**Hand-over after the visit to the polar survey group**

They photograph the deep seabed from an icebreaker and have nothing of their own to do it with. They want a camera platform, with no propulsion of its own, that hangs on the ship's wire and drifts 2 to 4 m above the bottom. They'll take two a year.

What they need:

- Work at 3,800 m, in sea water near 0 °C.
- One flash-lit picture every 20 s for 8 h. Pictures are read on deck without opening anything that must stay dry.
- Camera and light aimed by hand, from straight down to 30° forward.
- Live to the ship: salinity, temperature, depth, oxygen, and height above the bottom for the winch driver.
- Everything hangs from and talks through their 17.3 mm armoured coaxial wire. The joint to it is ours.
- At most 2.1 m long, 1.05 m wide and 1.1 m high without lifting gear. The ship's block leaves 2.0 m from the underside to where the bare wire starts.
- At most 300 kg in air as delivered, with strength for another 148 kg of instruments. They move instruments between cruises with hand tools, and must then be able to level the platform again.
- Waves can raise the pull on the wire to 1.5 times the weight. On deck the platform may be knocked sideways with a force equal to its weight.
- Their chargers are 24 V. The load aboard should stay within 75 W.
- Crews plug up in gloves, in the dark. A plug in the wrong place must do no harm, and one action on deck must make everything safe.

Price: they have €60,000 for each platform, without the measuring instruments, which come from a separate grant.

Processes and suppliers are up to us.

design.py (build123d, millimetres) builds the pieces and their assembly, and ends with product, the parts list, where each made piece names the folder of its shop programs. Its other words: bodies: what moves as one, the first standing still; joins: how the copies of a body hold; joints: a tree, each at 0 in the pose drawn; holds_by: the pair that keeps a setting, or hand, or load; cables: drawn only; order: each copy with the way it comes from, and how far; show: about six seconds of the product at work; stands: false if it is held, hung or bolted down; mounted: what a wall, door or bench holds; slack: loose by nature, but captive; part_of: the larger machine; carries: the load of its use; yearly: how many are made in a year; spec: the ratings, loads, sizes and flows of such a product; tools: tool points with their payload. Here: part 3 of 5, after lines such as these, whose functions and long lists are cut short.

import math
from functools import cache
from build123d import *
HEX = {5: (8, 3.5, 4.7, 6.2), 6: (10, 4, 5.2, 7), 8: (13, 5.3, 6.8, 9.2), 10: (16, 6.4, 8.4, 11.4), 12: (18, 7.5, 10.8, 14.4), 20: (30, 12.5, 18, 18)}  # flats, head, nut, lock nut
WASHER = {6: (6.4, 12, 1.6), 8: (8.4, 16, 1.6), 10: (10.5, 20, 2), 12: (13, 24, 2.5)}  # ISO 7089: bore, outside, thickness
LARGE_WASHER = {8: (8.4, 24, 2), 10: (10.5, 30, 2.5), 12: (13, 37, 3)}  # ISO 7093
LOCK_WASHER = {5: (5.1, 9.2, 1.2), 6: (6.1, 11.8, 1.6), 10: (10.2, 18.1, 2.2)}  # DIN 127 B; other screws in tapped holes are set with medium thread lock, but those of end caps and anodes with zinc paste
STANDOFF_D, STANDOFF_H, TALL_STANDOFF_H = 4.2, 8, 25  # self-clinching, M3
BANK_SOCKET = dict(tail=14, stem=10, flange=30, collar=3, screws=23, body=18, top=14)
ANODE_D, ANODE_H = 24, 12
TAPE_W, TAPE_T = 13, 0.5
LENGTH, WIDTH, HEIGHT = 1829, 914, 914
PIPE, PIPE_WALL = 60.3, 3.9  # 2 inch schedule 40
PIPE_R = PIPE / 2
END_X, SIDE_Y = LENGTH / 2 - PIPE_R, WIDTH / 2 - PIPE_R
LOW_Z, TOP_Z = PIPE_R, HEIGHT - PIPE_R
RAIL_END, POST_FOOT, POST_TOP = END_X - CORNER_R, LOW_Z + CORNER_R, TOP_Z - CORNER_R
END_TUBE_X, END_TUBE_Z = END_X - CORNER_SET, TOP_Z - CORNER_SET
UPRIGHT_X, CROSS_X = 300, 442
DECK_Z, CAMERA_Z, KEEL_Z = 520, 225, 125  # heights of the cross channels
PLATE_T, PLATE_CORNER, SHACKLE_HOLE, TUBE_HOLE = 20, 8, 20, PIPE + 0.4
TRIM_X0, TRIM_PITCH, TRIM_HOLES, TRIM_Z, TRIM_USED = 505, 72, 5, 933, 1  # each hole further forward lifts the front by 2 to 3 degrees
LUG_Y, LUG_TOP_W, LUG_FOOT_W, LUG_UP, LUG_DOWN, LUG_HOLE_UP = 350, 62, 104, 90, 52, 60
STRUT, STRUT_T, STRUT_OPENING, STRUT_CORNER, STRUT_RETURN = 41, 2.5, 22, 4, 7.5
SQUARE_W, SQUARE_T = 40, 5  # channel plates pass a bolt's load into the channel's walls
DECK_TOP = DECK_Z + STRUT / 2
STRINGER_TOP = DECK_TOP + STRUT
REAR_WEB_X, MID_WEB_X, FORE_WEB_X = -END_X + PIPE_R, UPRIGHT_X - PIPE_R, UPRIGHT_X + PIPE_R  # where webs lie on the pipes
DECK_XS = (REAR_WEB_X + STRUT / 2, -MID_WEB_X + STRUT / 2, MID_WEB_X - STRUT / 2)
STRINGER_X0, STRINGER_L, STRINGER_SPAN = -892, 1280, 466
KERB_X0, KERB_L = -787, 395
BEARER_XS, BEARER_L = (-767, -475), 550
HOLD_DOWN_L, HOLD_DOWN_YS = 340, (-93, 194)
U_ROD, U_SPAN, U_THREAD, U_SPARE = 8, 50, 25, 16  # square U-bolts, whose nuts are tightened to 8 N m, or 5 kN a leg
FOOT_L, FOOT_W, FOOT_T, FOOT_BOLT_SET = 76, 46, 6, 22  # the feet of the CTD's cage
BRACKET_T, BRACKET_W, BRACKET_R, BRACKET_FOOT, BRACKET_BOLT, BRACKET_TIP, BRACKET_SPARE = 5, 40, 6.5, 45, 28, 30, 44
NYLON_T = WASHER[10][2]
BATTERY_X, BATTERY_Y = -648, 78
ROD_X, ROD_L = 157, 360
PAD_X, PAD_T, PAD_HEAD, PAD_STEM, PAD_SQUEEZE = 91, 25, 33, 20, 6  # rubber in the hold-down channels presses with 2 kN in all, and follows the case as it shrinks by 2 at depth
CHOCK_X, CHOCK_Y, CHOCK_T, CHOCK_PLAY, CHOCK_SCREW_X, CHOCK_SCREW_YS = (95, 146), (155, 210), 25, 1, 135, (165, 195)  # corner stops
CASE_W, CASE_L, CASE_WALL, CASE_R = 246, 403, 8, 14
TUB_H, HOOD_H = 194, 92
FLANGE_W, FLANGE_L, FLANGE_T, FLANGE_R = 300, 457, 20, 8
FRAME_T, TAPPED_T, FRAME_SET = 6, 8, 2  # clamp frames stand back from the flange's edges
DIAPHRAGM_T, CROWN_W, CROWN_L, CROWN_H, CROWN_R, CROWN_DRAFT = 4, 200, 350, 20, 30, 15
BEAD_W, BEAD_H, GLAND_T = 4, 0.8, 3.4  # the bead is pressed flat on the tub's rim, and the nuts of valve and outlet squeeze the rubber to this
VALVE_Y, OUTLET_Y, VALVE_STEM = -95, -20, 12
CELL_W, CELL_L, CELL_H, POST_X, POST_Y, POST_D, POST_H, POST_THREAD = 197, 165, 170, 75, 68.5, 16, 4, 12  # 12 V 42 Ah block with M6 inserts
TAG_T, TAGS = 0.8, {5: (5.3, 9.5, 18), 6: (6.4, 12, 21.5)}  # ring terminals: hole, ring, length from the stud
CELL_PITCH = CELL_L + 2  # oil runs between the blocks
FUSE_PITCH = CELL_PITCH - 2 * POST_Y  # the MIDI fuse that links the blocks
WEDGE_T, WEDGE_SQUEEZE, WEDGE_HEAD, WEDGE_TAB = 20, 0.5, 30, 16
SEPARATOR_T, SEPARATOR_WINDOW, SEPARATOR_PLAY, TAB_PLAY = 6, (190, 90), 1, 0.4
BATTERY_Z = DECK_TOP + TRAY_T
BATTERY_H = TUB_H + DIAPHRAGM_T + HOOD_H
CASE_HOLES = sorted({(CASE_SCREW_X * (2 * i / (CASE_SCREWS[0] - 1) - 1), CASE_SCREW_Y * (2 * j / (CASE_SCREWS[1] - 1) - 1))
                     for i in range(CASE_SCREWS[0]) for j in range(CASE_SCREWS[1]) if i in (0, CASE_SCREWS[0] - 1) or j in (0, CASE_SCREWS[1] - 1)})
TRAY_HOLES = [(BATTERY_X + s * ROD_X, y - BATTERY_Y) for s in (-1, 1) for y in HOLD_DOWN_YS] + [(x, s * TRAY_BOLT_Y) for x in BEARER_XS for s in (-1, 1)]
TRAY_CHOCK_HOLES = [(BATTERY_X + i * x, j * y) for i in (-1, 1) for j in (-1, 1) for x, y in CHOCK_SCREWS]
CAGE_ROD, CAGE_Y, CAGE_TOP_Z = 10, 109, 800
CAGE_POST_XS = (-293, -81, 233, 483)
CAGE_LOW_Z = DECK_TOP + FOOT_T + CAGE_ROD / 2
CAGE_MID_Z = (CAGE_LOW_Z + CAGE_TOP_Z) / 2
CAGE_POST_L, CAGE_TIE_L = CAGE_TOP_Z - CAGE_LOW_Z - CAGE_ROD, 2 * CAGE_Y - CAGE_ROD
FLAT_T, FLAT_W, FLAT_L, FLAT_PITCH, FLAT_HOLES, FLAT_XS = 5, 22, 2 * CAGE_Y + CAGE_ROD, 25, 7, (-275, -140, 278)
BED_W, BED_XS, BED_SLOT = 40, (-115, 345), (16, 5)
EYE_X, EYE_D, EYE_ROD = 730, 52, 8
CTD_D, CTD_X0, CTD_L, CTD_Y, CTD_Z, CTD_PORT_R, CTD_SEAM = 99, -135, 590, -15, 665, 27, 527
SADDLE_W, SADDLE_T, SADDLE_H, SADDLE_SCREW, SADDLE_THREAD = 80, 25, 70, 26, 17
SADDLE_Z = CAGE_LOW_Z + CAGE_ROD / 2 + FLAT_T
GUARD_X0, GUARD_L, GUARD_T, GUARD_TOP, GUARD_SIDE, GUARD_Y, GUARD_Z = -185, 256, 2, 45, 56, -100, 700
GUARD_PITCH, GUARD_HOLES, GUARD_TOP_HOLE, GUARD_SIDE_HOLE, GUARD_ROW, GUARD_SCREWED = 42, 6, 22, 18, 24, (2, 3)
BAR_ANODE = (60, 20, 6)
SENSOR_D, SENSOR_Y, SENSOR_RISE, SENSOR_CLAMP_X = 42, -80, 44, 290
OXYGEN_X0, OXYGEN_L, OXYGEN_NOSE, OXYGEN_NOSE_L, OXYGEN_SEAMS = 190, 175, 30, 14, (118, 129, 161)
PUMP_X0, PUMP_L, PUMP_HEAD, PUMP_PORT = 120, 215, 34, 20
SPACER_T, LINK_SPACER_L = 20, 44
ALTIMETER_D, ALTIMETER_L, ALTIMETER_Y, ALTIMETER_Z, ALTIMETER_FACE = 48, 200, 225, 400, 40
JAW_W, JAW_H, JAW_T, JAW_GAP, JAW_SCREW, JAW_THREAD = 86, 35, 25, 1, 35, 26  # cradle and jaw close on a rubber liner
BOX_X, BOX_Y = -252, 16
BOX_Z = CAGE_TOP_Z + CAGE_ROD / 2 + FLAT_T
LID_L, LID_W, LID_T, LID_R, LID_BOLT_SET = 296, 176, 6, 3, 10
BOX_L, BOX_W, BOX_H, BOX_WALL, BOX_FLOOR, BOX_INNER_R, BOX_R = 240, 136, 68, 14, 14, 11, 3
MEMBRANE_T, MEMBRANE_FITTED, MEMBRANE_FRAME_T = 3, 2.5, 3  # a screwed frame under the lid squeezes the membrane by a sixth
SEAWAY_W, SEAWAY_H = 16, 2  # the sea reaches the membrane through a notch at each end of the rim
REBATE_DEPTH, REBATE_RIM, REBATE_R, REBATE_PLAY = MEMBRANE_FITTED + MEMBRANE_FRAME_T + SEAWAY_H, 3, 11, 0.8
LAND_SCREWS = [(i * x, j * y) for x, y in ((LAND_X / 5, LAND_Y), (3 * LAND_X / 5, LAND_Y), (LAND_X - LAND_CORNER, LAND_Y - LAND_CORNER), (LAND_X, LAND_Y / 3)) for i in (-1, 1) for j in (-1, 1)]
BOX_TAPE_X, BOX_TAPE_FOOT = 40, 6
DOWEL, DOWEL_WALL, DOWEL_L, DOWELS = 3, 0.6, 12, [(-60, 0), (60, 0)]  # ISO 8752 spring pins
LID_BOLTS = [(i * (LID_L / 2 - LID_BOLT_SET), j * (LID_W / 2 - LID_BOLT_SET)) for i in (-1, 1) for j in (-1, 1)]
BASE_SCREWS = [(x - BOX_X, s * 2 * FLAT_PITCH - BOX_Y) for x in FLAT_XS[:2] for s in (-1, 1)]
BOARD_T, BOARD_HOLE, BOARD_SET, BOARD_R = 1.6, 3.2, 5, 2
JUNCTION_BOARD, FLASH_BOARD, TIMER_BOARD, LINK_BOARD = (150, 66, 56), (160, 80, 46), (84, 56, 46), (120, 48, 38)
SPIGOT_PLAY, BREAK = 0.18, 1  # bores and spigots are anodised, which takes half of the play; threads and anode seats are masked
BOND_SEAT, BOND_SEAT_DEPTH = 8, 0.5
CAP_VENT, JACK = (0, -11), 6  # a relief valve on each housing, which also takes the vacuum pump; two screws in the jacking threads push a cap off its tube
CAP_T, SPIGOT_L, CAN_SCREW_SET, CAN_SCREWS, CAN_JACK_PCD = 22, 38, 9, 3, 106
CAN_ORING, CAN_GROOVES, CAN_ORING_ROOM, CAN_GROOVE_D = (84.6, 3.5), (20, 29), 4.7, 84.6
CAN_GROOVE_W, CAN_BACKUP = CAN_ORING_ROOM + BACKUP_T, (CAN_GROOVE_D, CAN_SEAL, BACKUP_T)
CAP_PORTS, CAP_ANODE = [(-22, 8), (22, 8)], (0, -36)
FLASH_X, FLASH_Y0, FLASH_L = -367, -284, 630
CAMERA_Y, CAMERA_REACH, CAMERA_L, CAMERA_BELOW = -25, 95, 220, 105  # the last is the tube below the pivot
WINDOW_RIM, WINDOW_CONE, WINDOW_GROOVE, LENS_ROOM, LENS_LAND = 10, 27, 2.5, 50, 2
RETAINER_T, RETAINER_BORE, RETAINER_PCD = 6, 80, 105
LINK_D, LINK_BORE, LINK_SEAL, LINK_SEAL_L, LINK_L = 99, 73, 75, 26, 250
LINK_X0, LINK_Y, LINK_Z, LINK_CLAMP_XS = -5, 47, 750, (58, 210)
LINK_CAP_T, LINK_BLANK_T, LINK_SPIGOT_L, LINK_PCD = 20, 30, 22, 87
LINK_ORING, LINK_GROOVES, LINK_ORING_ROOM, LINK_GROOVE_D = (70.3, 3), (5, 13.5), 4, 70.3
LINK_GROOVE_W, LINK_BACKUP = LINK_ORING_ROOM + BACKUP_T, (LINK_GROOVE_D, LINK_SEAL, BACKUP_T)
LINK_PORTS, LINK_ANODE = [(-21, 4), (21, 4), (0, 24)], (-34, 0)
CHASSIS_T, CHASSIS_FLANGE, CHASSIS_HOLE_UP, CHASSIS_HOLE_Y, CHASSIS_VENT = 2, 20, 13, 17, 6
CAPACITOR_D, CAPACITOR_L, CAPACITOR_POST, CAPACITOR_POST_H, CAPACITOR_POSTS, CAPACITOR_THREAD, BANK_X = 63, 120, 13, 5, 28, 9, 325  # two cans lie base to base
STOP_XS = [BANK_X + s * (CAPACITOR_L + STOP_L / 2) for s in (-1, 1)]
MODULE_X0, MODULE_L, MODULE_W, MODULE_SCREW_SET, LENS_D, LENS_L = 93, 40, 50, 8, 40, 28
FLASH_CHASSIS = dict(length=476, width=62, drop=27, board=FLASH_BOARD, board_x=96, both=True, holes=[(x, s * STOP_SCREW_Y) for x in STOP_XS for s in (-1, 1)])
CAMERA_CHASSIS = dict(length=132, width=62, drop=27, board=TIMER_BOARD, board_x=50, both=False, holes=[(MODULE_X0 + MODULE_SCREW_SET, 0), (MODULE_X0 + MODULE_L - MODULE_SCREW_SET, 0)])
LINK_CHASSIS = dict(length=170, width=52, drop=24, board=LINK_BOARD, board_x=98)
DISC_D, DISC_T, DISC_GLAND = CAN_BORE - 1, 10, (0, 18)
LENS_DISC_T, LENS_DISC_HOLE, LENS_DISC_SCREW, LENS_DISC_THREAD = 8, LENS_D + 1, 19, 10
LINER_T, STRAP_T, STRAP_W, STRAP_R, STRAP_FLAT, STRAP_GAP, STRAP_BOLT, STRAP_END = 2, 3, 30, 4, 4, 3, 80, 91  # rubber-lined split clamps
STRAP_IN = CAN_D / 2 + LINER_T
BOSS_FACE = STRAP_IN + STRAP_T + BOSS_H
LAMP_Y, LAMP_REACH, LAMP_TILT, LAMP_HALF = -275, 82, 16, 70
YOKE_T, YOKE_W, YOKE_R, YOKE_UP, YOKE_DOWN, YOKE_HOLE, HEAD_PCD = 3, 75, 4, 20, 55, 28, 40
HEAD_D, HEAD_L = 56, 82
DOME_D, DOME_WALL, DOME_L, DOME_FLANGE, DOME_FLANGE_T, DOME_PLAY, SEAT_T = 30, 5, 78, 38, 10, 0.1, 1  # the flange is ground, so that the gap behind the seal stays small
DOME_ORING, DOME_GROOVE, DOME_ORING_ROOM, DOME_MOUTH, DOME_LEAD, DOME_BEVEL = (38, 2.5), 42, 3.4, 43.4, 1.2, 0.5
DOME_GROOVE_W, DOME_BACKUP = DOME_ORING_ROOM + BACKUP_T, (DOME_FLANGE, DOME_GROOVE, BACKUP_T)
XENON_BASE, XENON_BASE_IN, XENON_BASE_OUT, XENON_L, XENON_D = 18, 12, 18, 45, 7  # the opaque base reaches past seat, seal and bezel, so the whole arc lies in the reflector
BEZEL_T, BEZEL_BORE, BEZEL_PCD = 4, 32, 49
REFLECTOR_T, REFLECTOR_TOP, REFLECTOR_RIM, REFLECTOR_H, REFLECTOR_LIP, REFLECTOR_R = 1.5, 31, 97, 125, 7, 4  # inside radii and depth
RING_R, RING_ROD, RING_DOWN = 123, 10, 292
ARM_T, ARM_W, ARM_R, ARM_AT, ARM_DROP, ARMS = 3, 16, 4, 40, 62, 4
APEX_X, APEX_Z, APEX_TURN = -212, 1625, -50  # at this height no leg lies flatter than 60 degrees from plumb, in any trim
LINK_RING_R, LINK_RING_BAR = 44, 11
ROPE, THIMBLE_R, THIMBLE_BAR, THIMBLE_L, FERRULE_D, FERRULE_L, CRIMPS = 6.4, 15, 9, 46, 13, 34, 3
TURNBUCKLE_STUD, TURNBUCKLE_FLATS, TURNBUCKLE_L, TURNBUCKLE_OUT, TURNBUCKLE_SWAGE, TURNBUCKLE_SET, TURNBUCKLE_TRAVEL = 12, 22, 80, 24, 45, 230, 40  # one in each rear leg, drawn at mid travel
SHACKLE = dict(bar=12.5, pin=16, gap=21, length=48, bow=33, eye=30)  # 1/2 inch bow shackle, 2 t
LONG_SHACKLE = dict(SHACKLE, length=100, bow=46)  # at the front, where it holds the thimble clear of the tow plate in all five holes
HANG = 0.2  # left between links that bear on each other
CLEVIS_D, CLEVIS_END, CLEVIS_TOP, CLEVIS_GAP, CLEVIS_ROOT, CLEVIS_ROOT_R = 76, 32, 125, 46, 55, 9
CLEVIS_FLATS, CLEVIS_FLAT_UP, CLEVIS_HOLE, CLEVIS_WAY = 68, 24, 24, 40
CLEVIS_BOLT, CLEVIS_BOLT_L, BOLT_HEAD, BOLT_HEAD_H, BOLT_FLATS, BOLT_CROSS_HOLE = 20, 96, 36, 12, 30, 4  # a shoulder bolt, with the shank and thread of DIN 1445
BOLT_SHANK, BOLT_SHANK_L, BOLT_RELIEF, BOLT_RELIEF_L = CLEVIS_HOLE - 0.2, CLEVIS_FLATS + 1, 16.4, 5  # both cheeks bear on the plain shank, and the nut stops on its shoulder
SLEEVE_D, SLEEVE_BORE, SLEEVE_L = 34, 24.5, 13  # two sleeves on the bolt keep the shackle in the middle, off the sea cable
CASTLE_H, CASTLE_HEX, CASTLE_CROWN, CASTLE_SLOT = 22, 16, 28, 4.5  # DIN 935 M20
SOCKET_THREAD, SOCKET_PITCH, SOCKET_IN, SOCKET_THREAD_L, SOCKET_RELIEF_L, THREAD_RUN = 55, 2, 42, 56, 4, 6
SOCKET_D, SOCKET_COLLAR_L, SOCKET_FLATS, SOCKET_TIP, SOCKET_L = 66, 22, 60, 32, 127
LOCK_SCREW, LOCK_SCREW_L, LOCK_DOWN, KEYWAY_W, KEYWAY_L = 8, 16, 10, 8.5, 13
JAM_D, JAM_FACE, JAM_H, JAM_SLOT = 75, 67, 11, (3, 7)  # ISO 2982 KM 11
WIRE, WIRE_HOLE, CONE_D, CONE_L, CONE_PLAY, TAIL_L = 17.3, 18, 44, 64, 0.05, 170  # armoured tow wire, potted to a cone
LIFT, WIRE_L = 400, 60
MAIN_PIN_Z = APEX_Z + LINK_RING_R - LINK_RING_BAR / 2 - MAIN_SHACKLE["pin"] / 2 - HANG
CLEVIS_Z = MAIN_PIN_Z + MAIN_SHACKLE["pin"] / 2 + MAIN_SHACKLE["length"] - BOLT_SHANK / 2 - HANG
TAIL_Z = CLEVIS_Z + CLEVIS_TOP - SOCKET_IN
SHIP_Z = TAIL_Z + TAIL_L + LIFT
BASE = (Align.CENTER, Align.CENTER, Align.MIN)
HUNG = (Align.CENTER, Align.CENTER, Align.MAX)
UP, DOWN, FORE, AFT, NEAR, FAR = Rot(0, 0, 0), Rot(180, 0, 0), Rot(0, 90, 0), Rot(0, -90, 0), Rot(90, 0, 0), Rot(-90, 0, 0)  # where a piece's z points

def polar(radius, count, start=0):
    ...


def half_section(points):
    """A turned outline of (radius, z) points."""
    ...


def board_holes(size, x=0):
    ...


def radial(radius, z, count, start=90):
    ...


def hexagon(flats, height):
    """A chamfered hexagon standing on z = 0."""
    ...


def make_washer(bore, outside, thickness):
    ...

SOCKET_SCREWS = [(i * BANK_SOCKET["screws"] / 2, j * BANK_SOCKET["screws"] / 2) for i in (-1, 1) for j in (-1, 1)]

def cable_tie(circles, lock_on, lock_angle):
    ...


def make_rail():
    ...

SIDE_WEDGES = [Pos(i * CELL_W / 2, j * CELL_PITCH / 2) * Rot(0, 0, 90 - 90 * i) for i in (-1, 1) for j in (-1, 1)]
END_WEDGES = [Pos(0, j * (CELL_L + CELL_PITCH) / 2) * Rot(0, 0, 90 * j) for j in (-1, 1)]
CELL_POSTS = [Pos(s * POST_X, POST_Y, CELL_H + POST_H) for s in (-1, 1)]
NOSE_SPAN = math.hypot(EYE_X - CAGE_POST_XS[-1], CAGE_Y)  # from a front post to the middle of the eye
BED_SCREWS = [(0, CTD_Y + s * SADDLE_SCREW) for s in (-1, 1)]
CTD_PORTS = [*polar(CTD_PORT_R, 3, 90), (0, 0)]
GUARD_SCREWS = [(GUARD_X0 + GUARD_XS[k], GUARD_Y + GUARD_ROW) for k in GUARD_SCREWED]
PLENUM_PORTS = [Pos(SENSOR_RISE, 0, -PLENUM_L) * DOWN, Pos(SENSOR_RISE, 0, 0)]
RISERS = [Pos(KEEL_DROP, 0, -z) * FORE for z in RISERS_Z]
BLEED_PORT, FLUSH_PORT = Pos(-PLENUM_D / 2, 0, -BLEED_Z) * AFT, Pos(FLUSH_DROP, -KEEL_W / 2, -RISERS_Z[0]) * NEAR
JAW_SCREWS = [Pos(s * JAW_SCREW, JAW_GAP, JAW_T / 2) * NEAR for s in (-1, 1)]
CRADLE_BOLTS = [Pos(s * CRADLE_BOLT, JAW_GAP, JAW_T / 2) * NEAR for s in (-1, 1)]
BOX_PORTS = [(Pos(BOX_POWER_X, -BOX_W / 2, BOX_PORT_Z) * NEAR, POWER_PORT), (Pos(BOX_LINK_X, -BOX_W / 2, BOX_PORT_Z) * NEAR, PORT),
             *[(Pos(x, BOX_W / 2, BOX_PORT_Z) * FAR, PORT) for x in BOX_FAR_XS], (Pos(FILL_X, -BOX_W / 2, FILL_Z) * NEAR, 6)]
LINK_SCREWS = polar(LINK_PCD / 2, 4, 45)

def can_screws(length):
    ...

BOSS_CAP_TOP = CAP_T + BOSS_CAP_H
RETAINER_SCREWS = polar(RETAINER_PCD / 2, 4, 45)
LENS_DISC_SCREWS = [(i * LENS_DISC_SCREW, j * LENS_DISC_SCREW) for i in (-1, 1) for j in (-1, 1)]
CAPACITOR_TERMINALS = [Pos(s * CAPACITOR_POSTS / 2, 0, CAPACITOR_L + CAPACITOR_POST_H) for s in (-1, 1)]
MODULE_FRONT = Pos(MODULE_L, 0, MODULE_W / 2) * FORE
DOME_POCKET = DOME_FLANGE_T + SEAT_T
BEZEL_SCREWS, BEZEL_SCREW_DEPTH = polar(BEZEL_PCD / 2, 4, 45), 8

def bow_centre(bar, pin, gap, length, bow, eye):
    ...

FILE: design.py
APEX = Pos(APEX_X, 0, APEX_Z) * Rot(0, 0, APEX_TURN)


def bearing_on(ring, radius, bar, pull):
    """The middle of a thimble that pulls that way on a ring or bow, and the direction of the bar that it lies round."""
    spoke = (pull - ring.z_dir * pull.dot(ring.z_dir)).normalized()
    return ring.origin + spoke * radius + pull * (THIMBLE_R - THIMBLE_BAR / 2 - bar / 2 - HANG), spoke.cross(ring.z_dir)


def rig_leg(hole, sizes=SHACKLE):
    """Where the shackle in that hole and its leg of the bridle lie when taut: their places, the leg's length between its eyes, and its twist."""
    down = (Vector(hole) - APEX.position).normalized()
    for _ in range(8):
        slope = math.atan2(-down.Z, abs(down.X))
        rise = Vector(-math.copysign(math.cos(slope), down.X), 0, math.sin(slope))
        shackle = Plane(Vector(hole) + rise * ((SHACKLE_HOLE - sizes["pin"]) / 2 - HANG), x_dir=Vector(0, 1, 0).cross(rise), z_dir=rise)
        top, ring_bar = bearing_on(Plane(APEX * NEAR), LINK_RING_R, LINK_RING_BAR, down)
        end, bow_bar = bearing_on(Plane(shackle.origin + rise * bow_centre(**sizes), z_dir=shackle.x_dir), (sizes["bow"] + sizes["bar"]) / 2, sizes["bar"], -down)
        down = (end - top).normalized()
    leg = Plane(top, x_dir=down, z_dir=ring_bar)
    twist = math.degrees(math.atan2(-bow_bar.dot(leg.y_dir), bow_bar.dot(leg.z_dir)))
    return shackle.location, leg.location, (end - top).length, (twist + 90) % 180 - 90


RIGGING = [*[rig_leg((-END_TUBE_X, y, END_TUBE_Z + LUG_HOLE_UP)) for y in (-LUG_Y, LUG_Y)], rig_leg((TRIM_X0 + TRIM_USED * TRIM_PITCH, 0, TRIM_Z), LONG_SHACKLE)]


@cache
def swaged_eye():
    """A thimbled eye about the origin, with its ferrule along +x."""
    spread = math.acos(THIMBLE_R / THIMBLE_L)
    x, y = THIMBLE_R * math.cos(spread), THIMBLE_R * math.sin(spread)
    throat = Vector(THIMBLE_L, 0) + (Vector(x, y) - Vector(THIMBLE_L, 0)) * 0.33
    with BuildPart() as eye:
        with BuildLine() as path:
            Line(throat, (x, y))
            ThreePointArc((x, y), (-THIMBLE_R, 0), (x, -y))
            Line((x, -y), (throat.X, -throat.Y))
        with BuildSketch(Plane(path.line @ 0, z_dir=path.line % 0)):
            Circle(THIMBLE_BAR / 2)
        sweep(path=path.line)
        with Locations(Pos(throat.X - 3, 0) * FORE):
            Cone(THIMBLE_BAR + 2, FERRULE_D / 2, 12, align=BASE)
            Cylinder(FERRULE_D / 2, 12 + FERRULE_L, align=BASE)
            with Locations(*[(0, 0, 12 + FERRULE_L * k / (CRIMPS + 1)) for k in range(1, CRIMPS + 1)]):
                Torus(FERRULE_D / 2 + 1, 2, mode=Mode.SUBTRACT)
    return eye.part


@cache
def turnbuckle():
    """Along z about its middle: a hexagonal body, two lock nuts, and studs that are swaged to the rope."""
    half, (flats, _, nut, _) = TURNBUCKLE_L / 2, HEX[TURNBUCKLE_STUD]
    with BuildPart() as screw:
        Cylinder(TURNBUCKLE_STUD / 2, TURNBUCKLE_L + 2 * TURNBUCKLE_OUT)
        with Locations((0, 0, -half)):
            add(hexagon(TURNBUCKLE_FLATS, TURNBUCKLE_L))
        with Locations(*[turn * Pos(0, 0, half) for turn in (UP, DOWN)]):
            add(hexagon(flats, nut))
        with Locations(*[turn * Pos(0, 0, half + TURNBUCKLE_OUT) for turn in (UP, DOWN)]):
            Cylinder(FERRULE_D / 2, TURNBUCKLE_SWAGE, align=BASE)
    return screw.part


@cache
def make_bridle_leg(length, twist, trimmed=False):
    with BuildPart() as leg:
        with Locations(Pos(length / 2, 0) * FORE):
            Cylinder(ROPE / 2, length - 2 * THIMBLE_L - FERRULE_L)
        if trimmed:
            with Locations(Pos(length - TURNBUCKLE_SET, 0) * FORE):
                add(turnbuckle())
        with Locations(Pos(0, 0), Pos(length, 0) * Rot(twist, 0, 180)):
            add(swaged_eye())
    return leg.part


CLEVIS_FLOOR, CLEVIS_MOUTH, CLEVIS_CORE = CLEVIS_TOP - SOCKET_IN - 2 * THREAD_RUN, SOCKET_THREAD / 2 + BREAK, (SOCKET_THREAD - SOCKET_PITCH) / 2
CLEVIS_OUTSIDE = [(CLEVIS_D / 2 - 3, CLEVIS_TOP), (CLEVIS_D / 2, CLEVIS_TOP - 3), (CLEVIS_D / 2, -CLEVIS_END)]
CLEVIS_INSIDE = [(CLEVIS_MOUTH, CLEVIS_TOP), (SOCKET_THREAD / 2, CLEVIS_TOP - BREAK), (SOCKET_THREAD / 2, CLEVIS_FLOOR + THREAD_RUN),
                 (CLEVIS_CORE, CLEVIS_FLOOR + THREAD_RUN), (CLEVIS_CORE, CLEVIS_FLOOR), (CLEVIS_WAY / 2, CLEVIS_FLOOR), (CLEVIS_WAY / 2, CLEVIS_ROOT - CLEVIS_ROOT_R)]
LOCK_WALL = CLEVIS_D / 2 - CLEVIS_CORE + 1
LOCK_SCREWS = radial(CLEVIS_D / 2, CLEVIS_TOP - LOCK_DOWN, 2, 0)


@cache
def make_clevis():
    """Its bolt is the x axis."""
    with BuildPart() as clevis:
        revolve(half_section([*CLEVIS_OUTSIDE, (0, -CLEVIS_END), (0, CLEVIS_INSIDE[-1][1]), *CLEVIS_INSIDE[::-1]]), Axis.Z)
        with BuildSketch(Plane.XZ):
            with Locations((0, CLEVIS_ROOT)):
                RectangleRounded(CLEVIS_GAP, CLEVIS_TOP, CLEVIS_ROOT_R, align=(Align.CENTER, Align.MAX))
            with Locations(*[(s * (CLEVIS_FLATS + CLEVIS_D) / 2, CLEVIS_FLAT_UP) for s in (-1, 1)]):
                Rectangle(CLEVIS_D, CLEVIS_TOP, align=(Align.CENTER, Align.MAX))
        extrude(amount=CLEVIS_D, both=True, mode=Mode.SUBTRACT)
        with BuildSketch(Plane.YZ):
            Rectangle(CLEVIS_D, CLEVIS_D, align=(Align.CENTER, Align.MAX))
            Circle(CLEVIS_END - 1, mode=Mode.SUBTRACT)
        extrude(amount=CLEVIS_D, both=True, mode=Mode.SUBTRACT)
        with Locations(FORE):
            Hole(CLEVIS_HOLE / 2)
        with Locations(*LOCK_SCREWS):
            Hole(LOCK_SCREW / 2, LOCK_WALL)
    return clevis.part


@cache
def make_clevis_sleeve():
    return make_washer(SLEEVE_BORE, SLEEVE_D, SLEEVE_L)


SOCKET_NECK, SOCKET_COLLAR = SOCKET_THREAD / 2 - SOCKET_PITCH, SOCKET_THREAD_L + SOCKET_RELIEF_L
SOCKET_OUTSIDE = [(SOCKET_TIP / 2, SOCKET_L), (SOCKET_D / 2, SOCKET_COLLAR + SOCKET_COLLAR_L), (SOCKET_D / 2, SOCKET_COLLAR), (SOCKET_NECK, SOCKET_COLLAR), (SOCKET_NECK, SOCKET_THREAD_L),
                  (SOCKET_THREAD / 2, SOCKET_THREAD_L), (SOCKET_THREAD / 2, SOCKET_PITCH), (SOCKET_NECK, 0)]
SOCKET_INSIDE = [(CONE_D / 2, 0), (WIRE_HOLE / 2, CONE_L), (WIRE_HOLE / 2, SOCKET_L)]
KEYWAY_FLOOR, KEYWAY_Z = CLEVIS_D / 2 - LOCK_SCREW_L, SOCKET_IN - LOCK_DOWN


@cache
def make_wire_socket():
    with BuildPart() as socket:
        revolve(half_section(SOCKET_OUTSIDE + SOCKET_INSIDE), Axis.Z)
        Box(SOCKET_FLATS, 2 * SOCKET_D, SOCKET_L, align=BASE, mode=Mode.INTERSECT)
        with BuildSketch(*[Plane(place) for place in radial(KEYWAY_FLOOR, KEYWAY_Z, 2, 0)]):
            SlotOverall(KEYWAY_L, KEYWAY_W)
        extrude(amount=LOCK_SCREW_L, mode=Mode.SUBTRACT)
    return socket.part


@cache
def make_jam_nut():
    with BuildPart() as nut:
        revolve(half_section([(SOCKET_THREAD / 2, 0), (JAM_FACE / 2, 0), (JAM_D / 2, 2.5), (JAM_D / 2, JAM_H), (SOCKET_THREAD / 2, JAM_H)]), Axis.Z)
        with PolarLocations(JAM_D / 2, 4):
            Box(2 * JAM_SLOT[0], JAM_SLOT[1], JAM_H, align=BASE, mode=Mode.SUBTRACT)
    return nut.part


@cache
def make_wire_end():
    with BuildPart() as end:
        revolve(half_section([(0, 0), (CONE_D / 2 - CONE_PLAY, 0), (WIRE_HOLE / 2 - CONE_PLAY, CONE_L), (WIRE / 2, CONE_L), (WIRE / 2, TAIL_L), (0, TAIL_L)]), Axis.Z)
    return end.part


SPLIT_PIN_D, SPLIT_PIN_L, SPLIT_PIN_GRIP, SPLIT_PIN_SPREAD = 3.7, 45, CASTLE_CROWN + 3, 35
SPLIT_PIN_AT, SPLIT_PIN_HOLE = BOLT_SHANK_L + (CASTLE_HEX + CASTLE_H) / 2, 4  # the nut is run up to the shoulder, and set to the nearest slot
BOLT_THREAD_Z = -BOLT_SHANK_L - BOLT_RELIEF_L
BOLT_HEAD_OUTLINE = [(BOLT_HEAD / 2 - BREAK, BOLT_HEAD_H), (BOLT_HEAD / 2, BOLT_HEAD_H - BREAK), (BOLT_HEAD / 2, 0)]
BOLT_TIP = [(CLEVIS_BOLT / 2 - 2, -CLEVIS_BOLT_L), (CLEVIS_BOLT / 2, 2 - CLEVIS_BOLT_L)]
BOLT_SHOULDER = [(BOLT_SHANK / 2 - 0.3, -BOLT_SHANK_L), (BOLT_SHANK / 2, 0.3 - BOLT_SHANK_L), (BOLT_SHANK / 2, 0)]
BOLT_HOLES = [(Pos(0, -BOLT_FLATS / 2, BOLT_HEAD_H / 2) * NEAR, BOLT_CROSS_HOLE, BOLT_FLATS), (Pos(0, -CLEVIS_BOLT / 2, -SPLIT_PIN_AT) * NEAR, SPLIT_PIN_HOLE, CLEVIS_BOLT)]


@cache
def make_castle_nut():
    with BuildPart() as nut:
        add(hexagon(HEX[CLEVIS_BOLT][0], CASTLE_HEX))
        Cylinder(CASTLE_CROWN / 2, CASTLE_H, align=BASE)
        Hole(CLEVIS_BOLT / 2)
        with Locations(*[Pos(0, 0, CASTLE_HEX) * Rot(0, 0, a) for a in (0, 60, 120)]):
            Box(CASTLE_SLOT, 2 * CASTLE_CROWN, CASTLE_H, align=BASE, mode=Mode.SUBTRACT)
    return nut.part


@cache
def make_clevis_bolt():
    with BuildPart() as bolt:
        relief = [(CLEVIS_BOLT / 2, BOLT_THREAD_Z), (BOLT_RELIEF / 2, BOLT_THREAD_Z), (BOLT_RELIEF / 2, -BOLT_SHANK_L)]
        revolve(half_section([(0, -CLEVIS_BOLT_L), *BOLT_TIP, *relief, *BOLT_SHOULDER, *BOLT_HEAD_OUTLINE[::-1], (0, BOLT_HEAD_H)]), Axis.Z)
        Box(2 * BOLT_HEAD, BOLT_FLATS, 2 * CLEVIS_BOLT_L, mode=Mode.INTERSECT)
        for place, d, _ in BOLT_HOLES:
            with Locations(place):
                Hole(d / 2)
    return bolt.part


@cache
def make_split_pin():
    """Its eye stands on z = 0, and its legs are spread beyond the bolt."""
    with BuildPart() as pin:
        Cylinder(SPLIT_PIN_D / 2, SPLIT_PIN_GRIP, align=HUNG)
        with Locations(*[Pos(s * SPLIT_PIN_D / 5, 0, 1 - SPLIT_PIN_GRIP) * Rot(0, -s * SPLIT_PIN_SPREAD, 0) for s in (-1, 1)]):
            Box(SPLIT_PIN_D / 3, SPLIT_PIN_D * 0.6, SPLIT_PIN_L - SPLIT_PIN_GRIP, align=HUNG)
        with BuildSketch(Plane.XZ):
            with Locations((0, 3.2)):
                Circle(3.7)
                Circle(1.8, mode=Mode.SUBTRACT)
        extrude(amount=SPLIT_PIN_D / 2 - 0.3, both=True)
    return pin.part


@cache
def make_rail_tie(cable):
    return cable_tie([(0, 0, PIPE_R), (0, PIPE_R + cable / 2 + 0.5, cable / 2 + 0.5)], 0, 20)

# ================================================================ where each copy stands
def frame(origin, x, z):
    return Plane(origin, x_dir=x, z_dir=z).location


def on(place, points, z=0, turn=UP):
    return [place * Pos(x, y, z) * turn for x, y in points]


def raised(places, z):
    return [place * Pos(0, 0, z) for place in places]


def behind(places, z):
    """The same axes, z further in and facing the other way: the nut of a bolt."""
    return [place * Pos(0, 0, -z) * DOWN for place in places]


def tray_on(cap, spigot, sizes):
    return cap * frame((0, -sizes["drop"], -spigot), (0, 0, -1), (0, 1, 0))


SIDES = (-1, 1)
ALONG, ACROSS = Plane.YZ.location, frame((0, 0, 0), (-1, 0, 0), (0, 1, 0))  # z along the frame or across it, with y up
W10 = WASHER[10][2]
STRINGER_YS = [BATTERY_Y + s * STRINGER_SPAN / 2 for s in SIDES]
CHANNEL_WEBS = [(REAR_WEB_X, DECK_Z, 1), (-MID_WEB_X, DECK_Z, 1), (MID_WEB_X, DECK_Z, -1), (FORE_WEB_X, CAMERA_Z, 1), (FORE_WEB_X, KEEL_Z, 1)]  # x, z, the way it opens
WEB_SEATS = [[frame((x, s * SIDE_Y, z), (0, 0, 1), (way, 0, 0)) for s in SIDES] for x, z, way in CHANNEL_WEBS]
REAR_SEATS, MIDDLE_SEATS, FORE_SEATS = WEB_SEATS[0] + WEB_SEATS[1], WEB_SEATS[2], WEB_SEATS[3] + WEB_SEATS[4]
STRINGER_BOLTS = [Pos(x, y, DECK_TOP - STRUT) for x in DECK_XS for y in STRINGER_YS]
FEET = [Pos(x, s * CAGE_Y, DECK_TOP) * Rot(0, 0, 90 + 90 * s) for x in DECK_XS[1:] for s in SIDES]
FOOT_BOLTS = [foot * Pos(0, FOOT_BOLT_SET, -STRUT) for foot in FEET]
BLOCK_YS = [STRINGER_YS, *[[*STRINGER_YS, *[s * (CAGE_Y - FOOT_BOLT_SET) for s in SIDES]]] * 2]  # in each of the deck's three cross channels
U_SEATS = [bolt * Pos(s * U_SPAN / 2, 0, grip) for bolts, grip in ((STRINGER_BOLTS, 2 * STRUT + SQUARE_T), (FOOT_BOLTS, STRUT + FOOT_T)) for bolt in bolts for s in SIDES]
BEARER_SEATS = [Pos(x, y, STRINGER_TOP + STRUT) for x in BEARER_XS for y in STRINGER_YS]
BEARER_BACKS = behind(BEARER_SEATS, 3 * STRUT)
TRAY_SEATS = on(Pos(0, BATTERY_Y), TRAY_HOLES[4:], DECK_TOP - STRUT, DOWN)
ROD_SEATS = on(Pos(0, BATTERY_Y), TRAY_HOLES[:4], BATTERY_Z + BATTERY_H + STRUT)
BATTERY = Pos(BATTERY_X, BATTERY_Y, BATTERY_Z)
CROWN = BATTERY * Pos(0, 0, TUB_H + DIAPHRAGM_T + CROWN_H)
CELLS = [BATTERY * Rot(0, 0, a) * Pos(0, -CELL_PITCH / 2, CASE_WALL) for a in (0, 180)]
POSTS = [cell * post for cell in CELLS for post in CELL_POSTS]
POLES = [POSTS[0], POSTS[3] * Rot(0, 0, 180)]
CHOCK_SEATS = on(Pos(0, BATTERY_Y), TRAY_CHOCK_HOLES, BATTERY_Z + CHOCK_T)
CTD = Pos(CTD_X0, CTD_Y, CTD_Z)
OXYGEN, PUMP = Pos(OXYGEN_X0, SENSOR_Y, CTD_Z + SENSOR_RISE) * ALONG, Pos(PUMP_X0 + PUMP_L, SENSOR_Y, CTD_Z - SENSOR_RISE) * ALONG * DOWN
PLENUM = OXYGEN * Rot(0, 0, -90)
ALTIMETER = Pos(MID_WEB_X - STRUT - SQUARE_T - JAW_H, ALTIMETER_Y, ALTIMETER_Z)
CRADLE, JAW = [ALTIMETER * Pos(0, 0, DECK_Z - ALTIMETER_Z - JAW_T / 2) * Rot(0, 0, a) for a in (-90, 90)]
CRADLE_SEATS, JAW_SEATS = [CRADLE * bolt for bolt in CRADLE_BOLTS], behind([JAW * screw for screw in JAW_SCREWS], JAW_H - JAW_GAP)
CRADLE_BACKS = behind(CRADLE_SEATS, JAW_H - JAW_GAP + SQUARE_T + STRUT)
BOX = Pos(BOX_X, BOX_Y, BOX_Z)
BOX_BODY = BOX * Pos(0, 0, LID_T)
BOX_SEATS = [BOX_BODY * place for place, _ in BOX_PORTS]
LINK = Pos(LINK_X0, LINK_Y, LINK_Z) * ALONG
LINK_CAP, LINK_BLANK = LINK * Pos(0, 0, LINK_L), LINK * DOWN
FLASH = Pos(FLASH_X, FLASH_Y0, DECK_TOP - BOSS_FACE) * ACROSS
FLASH_CAP, FLASH_END = FLASH * Pos(0, 0, FLASH_L), FLASH * DOWN
HANGER_SEATS = [Pos(FLASH_X, y, STRINGER_TOP) for y in STRINGER_YS]
CAMERA_PIVOT = Pos(FORE_WEB_X + STRUT + CAMERA_REACH, CAMERA_Y, CAMERA_Z)
CAMERA = CAMERA_PIVOT * Pos(0, 0, -CAMERA_BELOW)
CAMERA_CAP, CAMERA_END = CAMERA * Pos(0, 0, CAMERA_L), CAMERA * DOWN
TRUNNIONS = [CAMERA_PIVOT * turn * Pos(0, 0, BOSS_FACE) for turn in (NEAR, FAR)]
CLAMPS = [*[FLASH * Pos(0, 0, y - FLASH_Y0) for y in STRINGER_YS], CAMERA_PIVOT]
EAR_SEATS = [clamp * Pos(s * STRAP_BOLT, -STRAP_GAP - STRAP_T) * NEAR for clamp in CLAMPS for s in SIDES]
FLASH_TRAY, CAMERA_TRAY, LINK_TRAY = tray_on(FLASH_CAP, SPIGOT_L, FLASH_CHASSIS), tray_on(CAMERA_CAP, SPIGOT_L, CAMERA_CHASSIS), tray_on(LINK_CAP, LINK_SPIGOT_L, LINK_CHASSIS)
BOARDS = [*[(tray * Pos(sizes["board_x"], 0, height), sizes["board"])
            for tray, sizes, height in ((FLASH_TRAY, FLASH_CHASSIS, TALL_STANDOFF_H), (CAMERA_TRAY, CAMERA_CHASSIS, STANDOFF_H), (LINK_TRAY, LINK_CHASSIS, STANDOFF_H))],
          (BOX_BODY * Pos(0, 0, BOX_FLOOR + STANDOFF_H), JUNCTION_BOARD)]
BOARD_SEATS = [seat for board, size in BOARDS for seat in on(board, board_holes(size))]
CAPACITORS = [FLASH_TRAY * Pos(BANK_X, 0, CHASSIS_T + CAPACITOR_D / 2) * Rot(0, 0, a) * ALONG for a in (180, 0)]
BANK_POSTS = [can * post for can in CAPACITORS for post in CAPACITOR_TERMINALS]
BANK_TAGS = [post * Pos(0, 0, z) * Rot(0, 0, a) for post, outward in zip(BANK_POSTS, (180, 0) * 2) for z, a in ((0, 90), (TAG_T, outward))]  # one up, and one out to the other can
DISC = FLASH_CAP * Pos(0, 0, -SPIGOT_L - FLASH_CHASSIS["length"] - DISC_T)
BANK_GLAND, BANK_OUTLET = DISC * Pos(*DISC_GLAND) * DOWN, FLASH * Pos(0, 0, SPIGOT_L)
MODULE = CAMERA_TRAY * Pos(MODULE_X0, 0, CHASSIS_T)
LAMP_PIVOT = Pos(REAR_WEB_X + STRUT + LAMP_REACH, LAMP_Y, DECK_Z)
LAMP = LAMP_PIVOT * Rot(0, -LAMP_TILT, 0)
HEAD = LAMP * Pos(0, 0, -YOKE_DOWN)
HEAD_END = HEAD * Pos(0, 0, -HEAD_L) * DOWN
LAMP_SEATS = [LAMP_PIVOT * turn * Pos(0, 0, LAMP_HALF) for turn in (NEAR, FAR)]
LAMP_BRACKETS = [LAMP_PIVOT * turn * Pos(-LAMP_REACH, -LAMP_HALF) for turn in (UP, DOWN)]
CAMERA_BRACKETS = [CAMERA_PIVOT * turn * Pos(-CAMERA_REACH, BOSS_FACE + NYLON_T) for turn in (DOWN, UP)]
FOOT_SEATS = [angle * Pos(BRACKET_T, BRACKET_BOLT) * FORE for angle in LAMP_BRACKETS + CAMERA_BRACKETS]
FOOT_BACKS = behind(FOOT_SEATS, BRACKET_T + STRUT)
MAIN = Pos(APEX_X, 0, MAIN_PIN_Z) * Rot(0, 0, APEX_TURN)
CLEVIS = Pos(APEX_X, 0, CLEVIS_Z) * Rot(0, 0, APEX_TURN)
CLEVIS_SEAT = CLEVIS * Pos(CLEVIS_FLATS / 2, 0) * FORE
# Ports: 1-2 flash supply and trigger, 3 flash outlet, 4-5 camera supply and trigger, 6-8 telemetry to junction box, CTD and sea cable, 9 lamp,
# 10-13 junction box to telemetry, flash, shorting plug and camera, 14-17 CTD to telemetry, oxygen sensor, pump and altimeter, 18 oxygen sensor, 19 pump, 20 altimeter
PORTS = [*on(FLASH_CAP, CAP_PORTS, CAP_T), FLASH_END * Pos(0, 0, BOSS_CAP_TOP), *on(CAMERA_CAP, CAP_PORTS, CAP_T), *on(LINK_CAP, LINK_PORTS, LINK_CAP_T), HEAD, *BOX_SEATS[1:5],
         *[CTD * Pos(0, y, z) * AFT for y, z in CTD_PORTS], OXYGEN * Pos(0, 0, OXYGEN_L), PUMP * Pos(0, 0, PUMP_L), ALTIMETER * Pos(0, 0, ALTIMETER_L)]
BULKHEADS = {"Bulkhead": (1, 6, 10, 11, 13), "Switch bulkhead": (12,), "Camera bulkhead": (4,), "Signal bulkhead": (2, 5, 7, *range(14, 21)), "Sea bulkhead": (8,), "Lamp bulkhead": (3, 9)}
PLUGS = {"Plug": (1, 6, 10, 11, 13), "Shorting plug": (12,), "Camera plug": (4,), "Signal plug": BULKHEADS["Signal bulkhead"], "Sea plug": (8,), "Lamp plug": (3, 9)}
ANODES = [FLASH_CAP * Pos(*CAP_ANODE, CAP_T), CAMERA_CAP * Pos(*CAP_ANODE, CAP_T), LINK_BLANK * Pos(*LINK_ANODE, LINK_BLANK_T)]
# The seaward flank of each O-ring's groove
CAN_SEALS = [*[cap * Pos(0, 0, -z) for cap in (FLASH_CAP, FLASH_END, CAMERA_CAP, CAMERA_END) for z in CAN_GROOVES], CAMERA_END * Pos(0, 0, CAP_T - WINDOW_GROOVE)]
LINK_SEALS = [cap * Pos(0, 0, -z) for cap in (LINK_CAP, LINK_BLANK) for z in LINK_GROOVES]
RAIL_TIE_XS = (355, 388)

AT = {
    "Rail": [Pos(0, s * SIDE_Y, z) * ALONG for s in SIDES for z in (TOP_Z, LOW_Z)],
    "End post": [Pos(x * END_X, s * SIDE_Y) for s in SIDES for x in SIDES],
    "Elbow": [Pos(x * RAIL_END, s * SIDE_Y, z) * Rot(0, a, 0) for s in SIDES for x, z, a in ((-1, POST_TOP, 270), (1, POST_TOP, 0), (-1, POST_FOOT, 180), (1, POST_FOOT, 90))],
    "Upright": [Pos(x * UPRIGHT_X, s * SIDE_Y) for s in SIDES for x in SIDES],
    "Cross tube": [Pos(s * CROSS_X, 0, TOP_Z) * ACROSS for s in SIDES],
    "End tube": [frame((x * END_TUBE_X, 0, HEIGHT / 2 + z * (END_TUBE_Z - HEIGHT / 2)), (-x, 0, z), (0, x * z, 0)) for z in (1, -1) for x in SIDES],
    "Tow plate": [Pos(0, PLATE_T / 2) * NEAR],
    "Lug": [Pos(-END_TUBE_X, s * LUG_Y + PLATE_T / 2, END_TUBE_Z) * NEAR for s in SIDES],
    "Cross channel": [frame((x, -WIDTH / 2, z), (0, 1, 0), (way, 0, 0)) for x, z, way in CHANNEL_WEBS],
    "Channel block": [frame((x, y, z), (0, 1, 0), (way, 0, 0)) for (x, z, way), ys in zip(CHANNEL_WEBS, BLOCK_YS) for y in ys],
    "Pipe washer": behind(REAR_SEATS, PIPE),
    "Large pipe washer": behind(FORE_SEATS + MIDDLE_SEATS, PIPE),
    "Web washer": raised(REAR_SEATS + MIDDLE_SEATS + FORE_SEATS, STRUT_T),
    "Pipe bolt": behind(REAR_SEATS, PIPE + WASHER[12][2]) + behind(FORE_SEATS, PIPE + LARGE_WASHER[12][2]) + raised(MIDDLE_SEATS, STRUT_T + WASHER[12][2]),
    "Pipe nut": raised(REAR_SEATS + FORE_SEATS, STRUT_T + WASHER[12][2]) + behind(MIDDLE_SEATS, PIPE + LARGE_WASHER[12][2]),
    "Long channel": [Pos(STRINGER_X0, y, STRINGER_TOP) * DOWN for y in STRINGER_YS],
    "Long U-bolt": STRINGER_BOLTS,
    "Short U-bolt": FOOT_BOLTS,
    "U-bolt plate": raised(U_SEATS[:2 * len(STRINGER_BOLTS)], -SQUARE_T),
    "U-bolt washer": U_SEATS,
    "U-bolt nut": raised(U_SEATS, LARGE_WASHER[8][2]),
    "Kerb channel": [Pos(KERB_X0, y, STRINGER_TOP + STRUT) * DOWN for y in STRINGER_YS],
    "Bearer channel": [frame((x, BATTERY_Y - BEARER_L / 2, DECK_TOP - STRUT), (0, 1, 0), (0, 0, 1)) for x in BEARER_XS],
    "Channel plate": BEARER_SEATS + BEARER_BACKS + TRAY_SEATS + HANGER_SEATS + FOOT_BACKS + raised(CRADLE_SEATS, JAW_GAP - JAW_H - SQUARE_T) + CRADLE_BACKS,
    "Bearer washer": raised(BEARER_SEATS + BEARER_BACKS + TRAY_SEATS, SQUARE_T),
    "Lock washer": raised(TRAY_SEATS, SQUARE_T + W10) + raised(HANGER_SEATS, SQUARE_T),
    "Bearer bolt": raised(BEARER_SEATS, SQUARE_T + W10),
    "Bearer nut": raised(BEARER_BACKS, SQUARE_T + W10),
    "Battery tray": [Pos(0, BATTERY_Y, DECK_TOP)],
    "Tray bolt": raised(TRAY_SEATS, SQUARE_T + W10 + LOCK_WASHER[10][2]),
    "Battery chock": [BATTERY * Rot(0, 0, a) * flip for a in (0, 180) for flip in (UP, Pos(0, 0, CHOCK_T) * DOWN)],
    "Chock washer": CHOCK_SEATS,
    "Chock screw": raised(CHOCK_SEATS, WASHER[6][2]),
    "Hold-down rod": on(Pos(0, BATTERY_Y), TRAY_HOLES[:4], DECK_TOP + ROD_L),
    "Rod nut": on(Pos(0, BATTERY_Y), TRAY_HOLES[:4], BATTERY_Z),
    "Hold-down channel": [Pos(BATTERY_X - HOLD_DOWN_L / 2, y, BATTERY_Z + BATTERY_H + STRUT) * DOWN for y in HOLD_DOWN_YS],
    "Hold-down pad": [Pos(BATTERY_X + s * PAD_X - PAD_T / 2, y, BATTERY_Z + BATTERY_H + STRUT - STRUT_T) * ALONG for y in HOLD_DOWN_YS for s in SIDES],
    "Hold-down washer": ROD_SEATS,
    "Hold-down nut": raised(ROD_SEATS, LARGE_WASHER[10][2]),

    "Battery tub": [BATTERY],
    "Battery hood": [BATTERY * Pos(0, 0, BATTERY_H) * DOWN],
    "Tapped frame": [BATTERY * Pos(0, 0, TUB_H - FLANGE_T - TAPPED_T)],
    "Clamp frame": [BATTERY * Pos(0, 0, TUB_H + DIAPHRAGM_T + FLANGE_T)],
    "Case screw": on(BATTERY, CASE_HOLES, TUB_H + DIAPHRAGM_T + FLANGE_T + FRAME_T),
    "Cell": CELLS,
    "Battery fuse": [POSTS[1] * Pos(0, FUSE_PITCH / 2)],
    "Ring terminal": POLES,
    "Post washer": raised(POSTS, TAG_T),
    "Post screw": raised(POSTS, TAG_T + LOCK_WASHER[6][2]),
    "Side wedge": [BATTERY * place * Pos(0, WEDGE_T / 2, CASE_WALL + CELL_H) * NEAR for place in SIDE_WEDGES],
    "End wedge": [BATTERY * place * Pos(0, WEDGE_T / 2, CASE_WALL + CELL_H) * NEAR for place in END_WEDGES],
    "Separator": [BATTERY * Pos(0, 0, TUB_H - SEPARATOR_T)],
    "Diaphragm": [BATTERY * Pos(0, 0, TUB_H)],
    "Vent valve": [CROWN * Pos(0, VALVE_Y)],
    "Valve nut": behind([CROWN * Pos(0, VALVE_Y)], GLAND_T),
    "Battery outlet": [CROWN * Pos(0, OUTLET_Y)],
    "Outlet nut": behind([CROWN * Pos(0, OUTLET_Y)], GLAND_T),

    "Cage rail": [Pos(CAGE_POST_XS[0] - CAGE_ROD / 2, s * CAGE_Y, z) * FORE for z in (CAGE_LOW_Z, CAGE_TOP_Z) for s in SIDES],
    "Cage post": [Pos(x, s * CAGE_Y, CAGE_LOW_Z + CAGE_ROD / 2) for s in SIDES for x in CAGE_POST_XS],
    "Cage tie": [Pos(x, -CAGE_TIE_L / 2, z) * FAR for z in (CAGE_LOW_Z, CAGE_TOP_Z) for x in (CAGE_POST_XS[0], CAGE_POST_XS[-1])],
    "Cage nose": [Pos(CAGE_POST_XS[-1], s * CAGE_Y, CAGE_MID_Z) * Rot(0, 0, -s * math.degrees(math.asin(CAGE_Y / NOSE_SPAN))) * NEAR for s in SIDES],
    "Cage eye": [Pos(EYE_X, 0, CAGE_MID_Z)],
    "Cage flat": [Pos(x, 0, BOX_Z - FLAT_T) for x in FLAT_XS],
    "Cage bed": [Pos(x, 0, SADDLE_Z) * Rot(0, 180, 0) for x in BED_XS],
    "Cage foot": FEET,
    "Saddle": [Pos(x - SADDLE_T / 2, CTD_Y, SADDLE_Z) * ALONG for x in BED_XS],
    "Saddle screw": [seat for x in BED_XS for seat in on(Pos(x, 0), BED_SCREWS, SADDLE_Z - FLAT_T, DOWN)],
    "CTD": [CTD],
    "Saddle clamp": [Pos(x, CTD_Y, CTD_Z) * ALONG for x in BED_XS],
    "Cell guard": [Pos(GUARD_X0, GUARD_Y, GUARD_Z)],
    "Bar anode": [Pos((GUARD_SCREWS[0][0] + GUARD_SCREWS[1][0]) / 2, GUARD_Y + GUARD_ROW, GUARD_Z)],
    "Guard screw": on(UP, GUARD_SCREWS, GUARD_Z + BAR_ANODE[2]),
    "Sensor spacer": [Pos(SENSOR_CLAMP_X - SPACER_T / 2, CTD_Y, CTD_Z) * ALONG],
    "Oxygen sensor": [OXYGEN],
    "Plenum": [PLENUM],
    "Hose tail": [PLENUM * port for port in PLENUM_PORTS],
    "Riser plug": [PLENUM * riser for riser in RISERS],
    "Flush screw": [PLENUM * FLUSH_PORT],
    "Pump": [PUMP],
    "Sensor clamp": [Pos(SENSOR_CLAMP_X, CTD_Y, CTD_Z) * ALONG],
    "Telemetry spacer": [frame((x - SPACER_T / 2, (CTD_Y + LINK_Y) / 2, (CTD_Z + LINK_Z) / 2), (0, LINK_Y - CTD_Y, LINK_Z - CTD_Z), (1, 0, 0)) for x in LINK_CLAMP_XS],
    "Telemetry clamp": [Pos(x, CTD_Y, CTD_Z) * ALONG for x in LINK_CLAMP_XS],
    "Clamp tape": [Pos(x - TAPE_W / 2, LINK_Y, LINK_Z) * ALONG for x in LINK_CLAMP_XS],
    "Altimeter": [ALTIMETER],
    "Altimeter liner": [JAW],
    "Altimeter cradle": [CRADLE],
    "Cradle washer": CRADLE_SEATS + raised(CRADLE_BACKS, SQUARE_T),
    "Cradle bolt": raised(CRADLE_SEATS, W10),
    "Cradle nut": raised(CRADLE_BACKS, SQUARE_T + W10),
    "Altimeter jaw": [JAW],
    "Jaw screw": JAW_SEATS,

    "Box base": [BOX],
    "Base screw": on(BOX, BASE_SCREWS, LID_T),
    "Base nut": on(BOX, BASE_SCREWS, -FLAT_T, DOWN),
    "Dowel": on(BOX, DOWELS),
    "Box body": [BOX_BODY],
    "Box tape": [BOX_BODY * Pos(BOX_TAPE_X, -BOX_W / 2)],
    "Box standoff": raised(BOARD_SEATS[12:], -STANDOFF_H),
    "Junction board": [BOARDS[3][0]],
    "Membrane": [BOX_BODY * Pos(0, 0, BOX_H - REBATE_DEPTH)],
    "Membrane frame": [BOX_BODY * Pos(0, 0, BOX_H - SEAWAY_H - MEMBRANE_FRAME_T)],
    "Membrane screw": on(BOX_BODY, LAND_SCREWS, BOX_H - SEAWAY_H),
    "Box lid": [BOX_BODY * Pos(0, 0, BOX_H)],
    "Lid bolt": on(BOX_BODY, LID_BOLTS, BOX_H + LID_T),
    "Fill seal": BOX_SEATS[5:],
    "Fill screw": raised(BOX_SEATS[5:], WASHER[6][2]),
    "Power bulkhead": BOX_SEATS[:1],
    "Power plug": BOX_SEATS[:1],
    **{name: [PORTS[k - 1] for k in ports] for name, ports in (BULKHEADS | PLUGS).items()},

    "Flash tube": [FLASH],
    "Camera tube": [CAMERA],
    "Port cap": [FLASH_CAP, CAMERA_CAP],
    "Boss cap": [FLASH_END],
    "Window port": [CAMERA_END],
    "Cap O-ring": raised(CAN_SEALS, -CAN_ORING_ROOM / 2),
    "Cap back-up ring": raised(CAN_SEALS, -CAN_GROOVE_W),
    "Cap screw": [tube * screw for tube, length in ((FLASH, FLASH_L), (CAMERA, CAMERA_L)) for screw in can_screws(length)],
    "Window": [CAMERA_END * Pos(0, 0, CAP_T)],
    "Window retainer": [CAMERA_END * Pos(0, 0, CAP_T)],
    "Retainer screw": on(CAMERA_END, RETAINER_SCREWS, CAP_T + RETAINER_T),
    "Telemetry tube": [LINK],
    "Telemetry cap": [LINK_CAP],
    "Telemetry blank": [LINK_BLANK],
    "Telemetry O-ring": raised(LINK_SEALS, -LINK_ORING_ROOM / 2),
    "Telemetry back-up ring": raised(LINK_SEALS, -LINK_GROOVE_W),
    "Telemetry screw": on(LINK_CAP, LINK_SCREWS, LINK_CAP_T - BOND_SEAT_DEPTH),
    "Blank screw": on(LINK_BLANK, LINK_SCREWS, LINK_BLANK_T - BOND_SEAT_DEPTH),
    "Anode": ANODES,
    "Anode screw": raised(ANODES, ANODE_H),
    "Relief valve": [cap * Pos(*CAP_VENT, top) for cap, top in ((FLASH_CAP, CAP_T), (CAMERA_CAP, CAP_T), (LINK_CAP, LINK_CAP_T))],
    "Flash chassis": [FLASH_TRAY],
    "Camera chassis": [CAMERA_TRAY],
    "Telemetry chassis": [LINK_TRAY],
    "Chassis screw": [*[tray * Pos(CHASSIS_T, s * CHASSIS_HOLE_Y, CHASSIS_HOLE_UP) * FORE for tray in (FLASH_TRAY, CAMERA_TRAY, LINK_TRAY) for s in SIDES],
                      *[FLASH_TRAY * Pos(FLASH_CHASSIS["length"] - CHASSIS_T, s * CHASSIS_HOLE_Y, CHASSIS_HOLE_UP) * AFT for s in SIDES]],
    "Chassis disc": [DISC],
    "Pigtail gland": [BANK_GLAND],
    "Bank socket": [BANK_OUTLET],
    "Socket screw": on(BANK_OUTLET, SOCKET_SCREWS, BANK_SOCKET["collar"]),
    "Bank plug": [BANK_OUTLET],
    "Tall standoff": raised(BOARD_SEATS[:4], -TALL_STANDOFF_H),
    "Standoff": raised(BOARD_SEATS[4:12], -STANDOFF_H),
    "Flash board": [BOARDS[0][0]],
    "Timer board": [BOARDS[1][0]],
    "Telemetry board": [BOARDS[2][0]],
    "Board screw": raised(BOARD_SEATS, BOARD_T),
    "Capacitor": CAPACITORS,
    "Bank terminal": BANK_TAGS,
    "Bank washer": raised(BANK_POSTS, 2 * TAG_T),
    "Bank screw": raised(BANK_POSTS, 2 * TAG_T + LOCK_WASHER[5][2]),
    "Capacitor stop": [FLASH_TRAY * Pos(x, 0, CHASSIS_T) for x in STOP_XS],
    "Stop screw": on(FLASH_TRAY, FLASH_CHASSIS["holes"], 0, DOWN),
    "Capacitor tie": [FLASH_TRAY * Pos(BANK_X + s * CAPACITOR_L * f, 0) * ALONG for s in SIDES for f in (0.25, 0.75)],
    "Camera module": [MODULE],
    "Lens disc": [MODULE * MODULE_FRONT],
    "Lens disc screw": on(MODULE * MODULE_FRONT, LENS_DISC_SCREWS, LENS_DISC_T),
    "Module screw": on(CAMERA_TRAY, CAMERA_CHASSIS["holes"], 0, DOWN),
    "Clamp liner": raised(CLAMPS, -STRAP_W / 2),
    "Clamp half": [clamp * Rot(0, 0, a) for clamp in CLAMPS for a in (0, 180)],
    "Clamp boss": [half * Pos(0, STRAP_IN + STRAP_T) * FAR for half in (CLAMPS[0], CLAMPS[1], CAMERA_PIVOT, CAMERA_PIVOT * Rot(0, 0, 180))],
    "Ear bolt": EAR_SEATS,
    "Ear nut": behind(EAR_SEATS, 2 * (STRAP_GAP + STRAP_T)),
    "Hanger bolt": raised(HANGER_SEATS, SQUARE_T + LOCK_WASHER[10][2]),

    "Lamp bracket": LAMP_BRACKETS,
    "Camera bracket": CAMERA_BRACKETS,
    "Bracket washer": FOOT_SEATS + raised(FOOT_BACKS, SQUARE_T),
    "Bracket bolt": raised(FOOT_SEATS, W10),
    "Bracket nut": raised(FOOT_BACKS, SQUARE_T + W10),
    "Friction washer": LAMP_SEATS + TRUNNIONS,
    "Pivot washer": raised(LAMP_SEATS, NYLON_T + YOKE_T) + behind(LAMP_SEATS, BRACKET_T) + raised(TRUNNIONS, NYLON_T + BRACKET_T),
    "Lamp bolt": raised(LAMP_SEATS, NYLON_T + YOKE_T + W10),
    "Lamp nut": behind(LAMP_SEATS, BRACKET_T + W10),
    "Camera bolt": raised(TRUNNIONS, NYLON_T + BRACKET_T + W10),
    "Yoke": [LAMP],
    "Guard arm": [HEAD * Rot(0, 0, 45 + 360 * k / ARMS) * Pos(ARM_AT, 0) for k in range(ARMS)],
    "Guard ring": [LAMP * Pos(0, 0, -RING_DOWN)],
    "Head body": [HEAD],
    "Head screw": on(HEAD, polar(HEAD_PCD / 2, 4), YOKE_T),
    "Xenon tube": raised([HEAD_END], XENON_BASE_OUT - DOME_POCKET),
    "Dome seat": raised([HEAD_END], -DOME_POCKET),
    "Dome O-ring": raised([HEAD_END], -DOME_ORING_ROOM / 2),
    "Dome back-up ring": raised([HEAD_END], -DOME_GROOVE_W),
    "Dome": raised([HEAD_END], -DOME_FLANGE_T),
    "Bezel": [HEAD_END],
    "Reflector": raised([HEAD_END], BEZEL_T + REFLECTOR_T),
    "Bezel screw": on(HEAD_END, BEZEL_SCREWS, BEZEL_T + REFLECTOR_T),

    "Shackle bow": [shackle for shackle, *_ in RIGGING[:2]],
    "Front shackle bow": [RIGGING[2][0]],
    "Shackle pin": [shackle * NEAR for shackle, *_ in RIGGING],
    "Near leg": [RIGGING[0][1]],
    "Far leg": [RIGGING[1][1]],
    "Front leg": [RIGGING[2][1]],
    "Master ring": [APEX * NEAR],
    "Main shackle bow": [MAIN],
    "Main shackle pin": [MAIN * NEAR],
    "Clevis": [CLEVIS],
    "Clevis bolt": [CLEVIS_SEAT],

    "Clevis sleeve": [CLEVIS * turn * Pos(0, 0, CLEVIS_GAP / 2 - SLEEVE_L) for turn in (AFT, FORE)],
    "Clevis nut": behind([CLEVIS_SEAT], BOLT_SHANK_L),
    "Split pin": [CLEVIS_SEAT * Pos(0, -CASTLE_CROWN / 2 - 0.7, -SPLIT_PIN_AT) * NEAR],
    "Wire socket": [CLEVIS * Pos(0, 0, TAIL_Z - CLEVIS_Z)],
    "Jam nut": [CLEVIS * Pos(0, 0, CLEVIS_TOP)],
    "Lock screw": [CLEVIS * place for place in LOCK_SCREWS],
    "Wire end": [Pos(APEX_X, 0, TAIL_Z)],
    "Ship's wire": [Pos(APEX_X, 0, SHIP_Z + WIRE_L)],
    "Rail tie": [Pos(x, SIDE_Y, TOP_Z) * ALONG for x in RAIL_TIE_XS],
}

if __name__ == "__main__":
    assembly = Compound(children=[
        *[at * make_rail() for at in AT["Rail"]],  # Rail
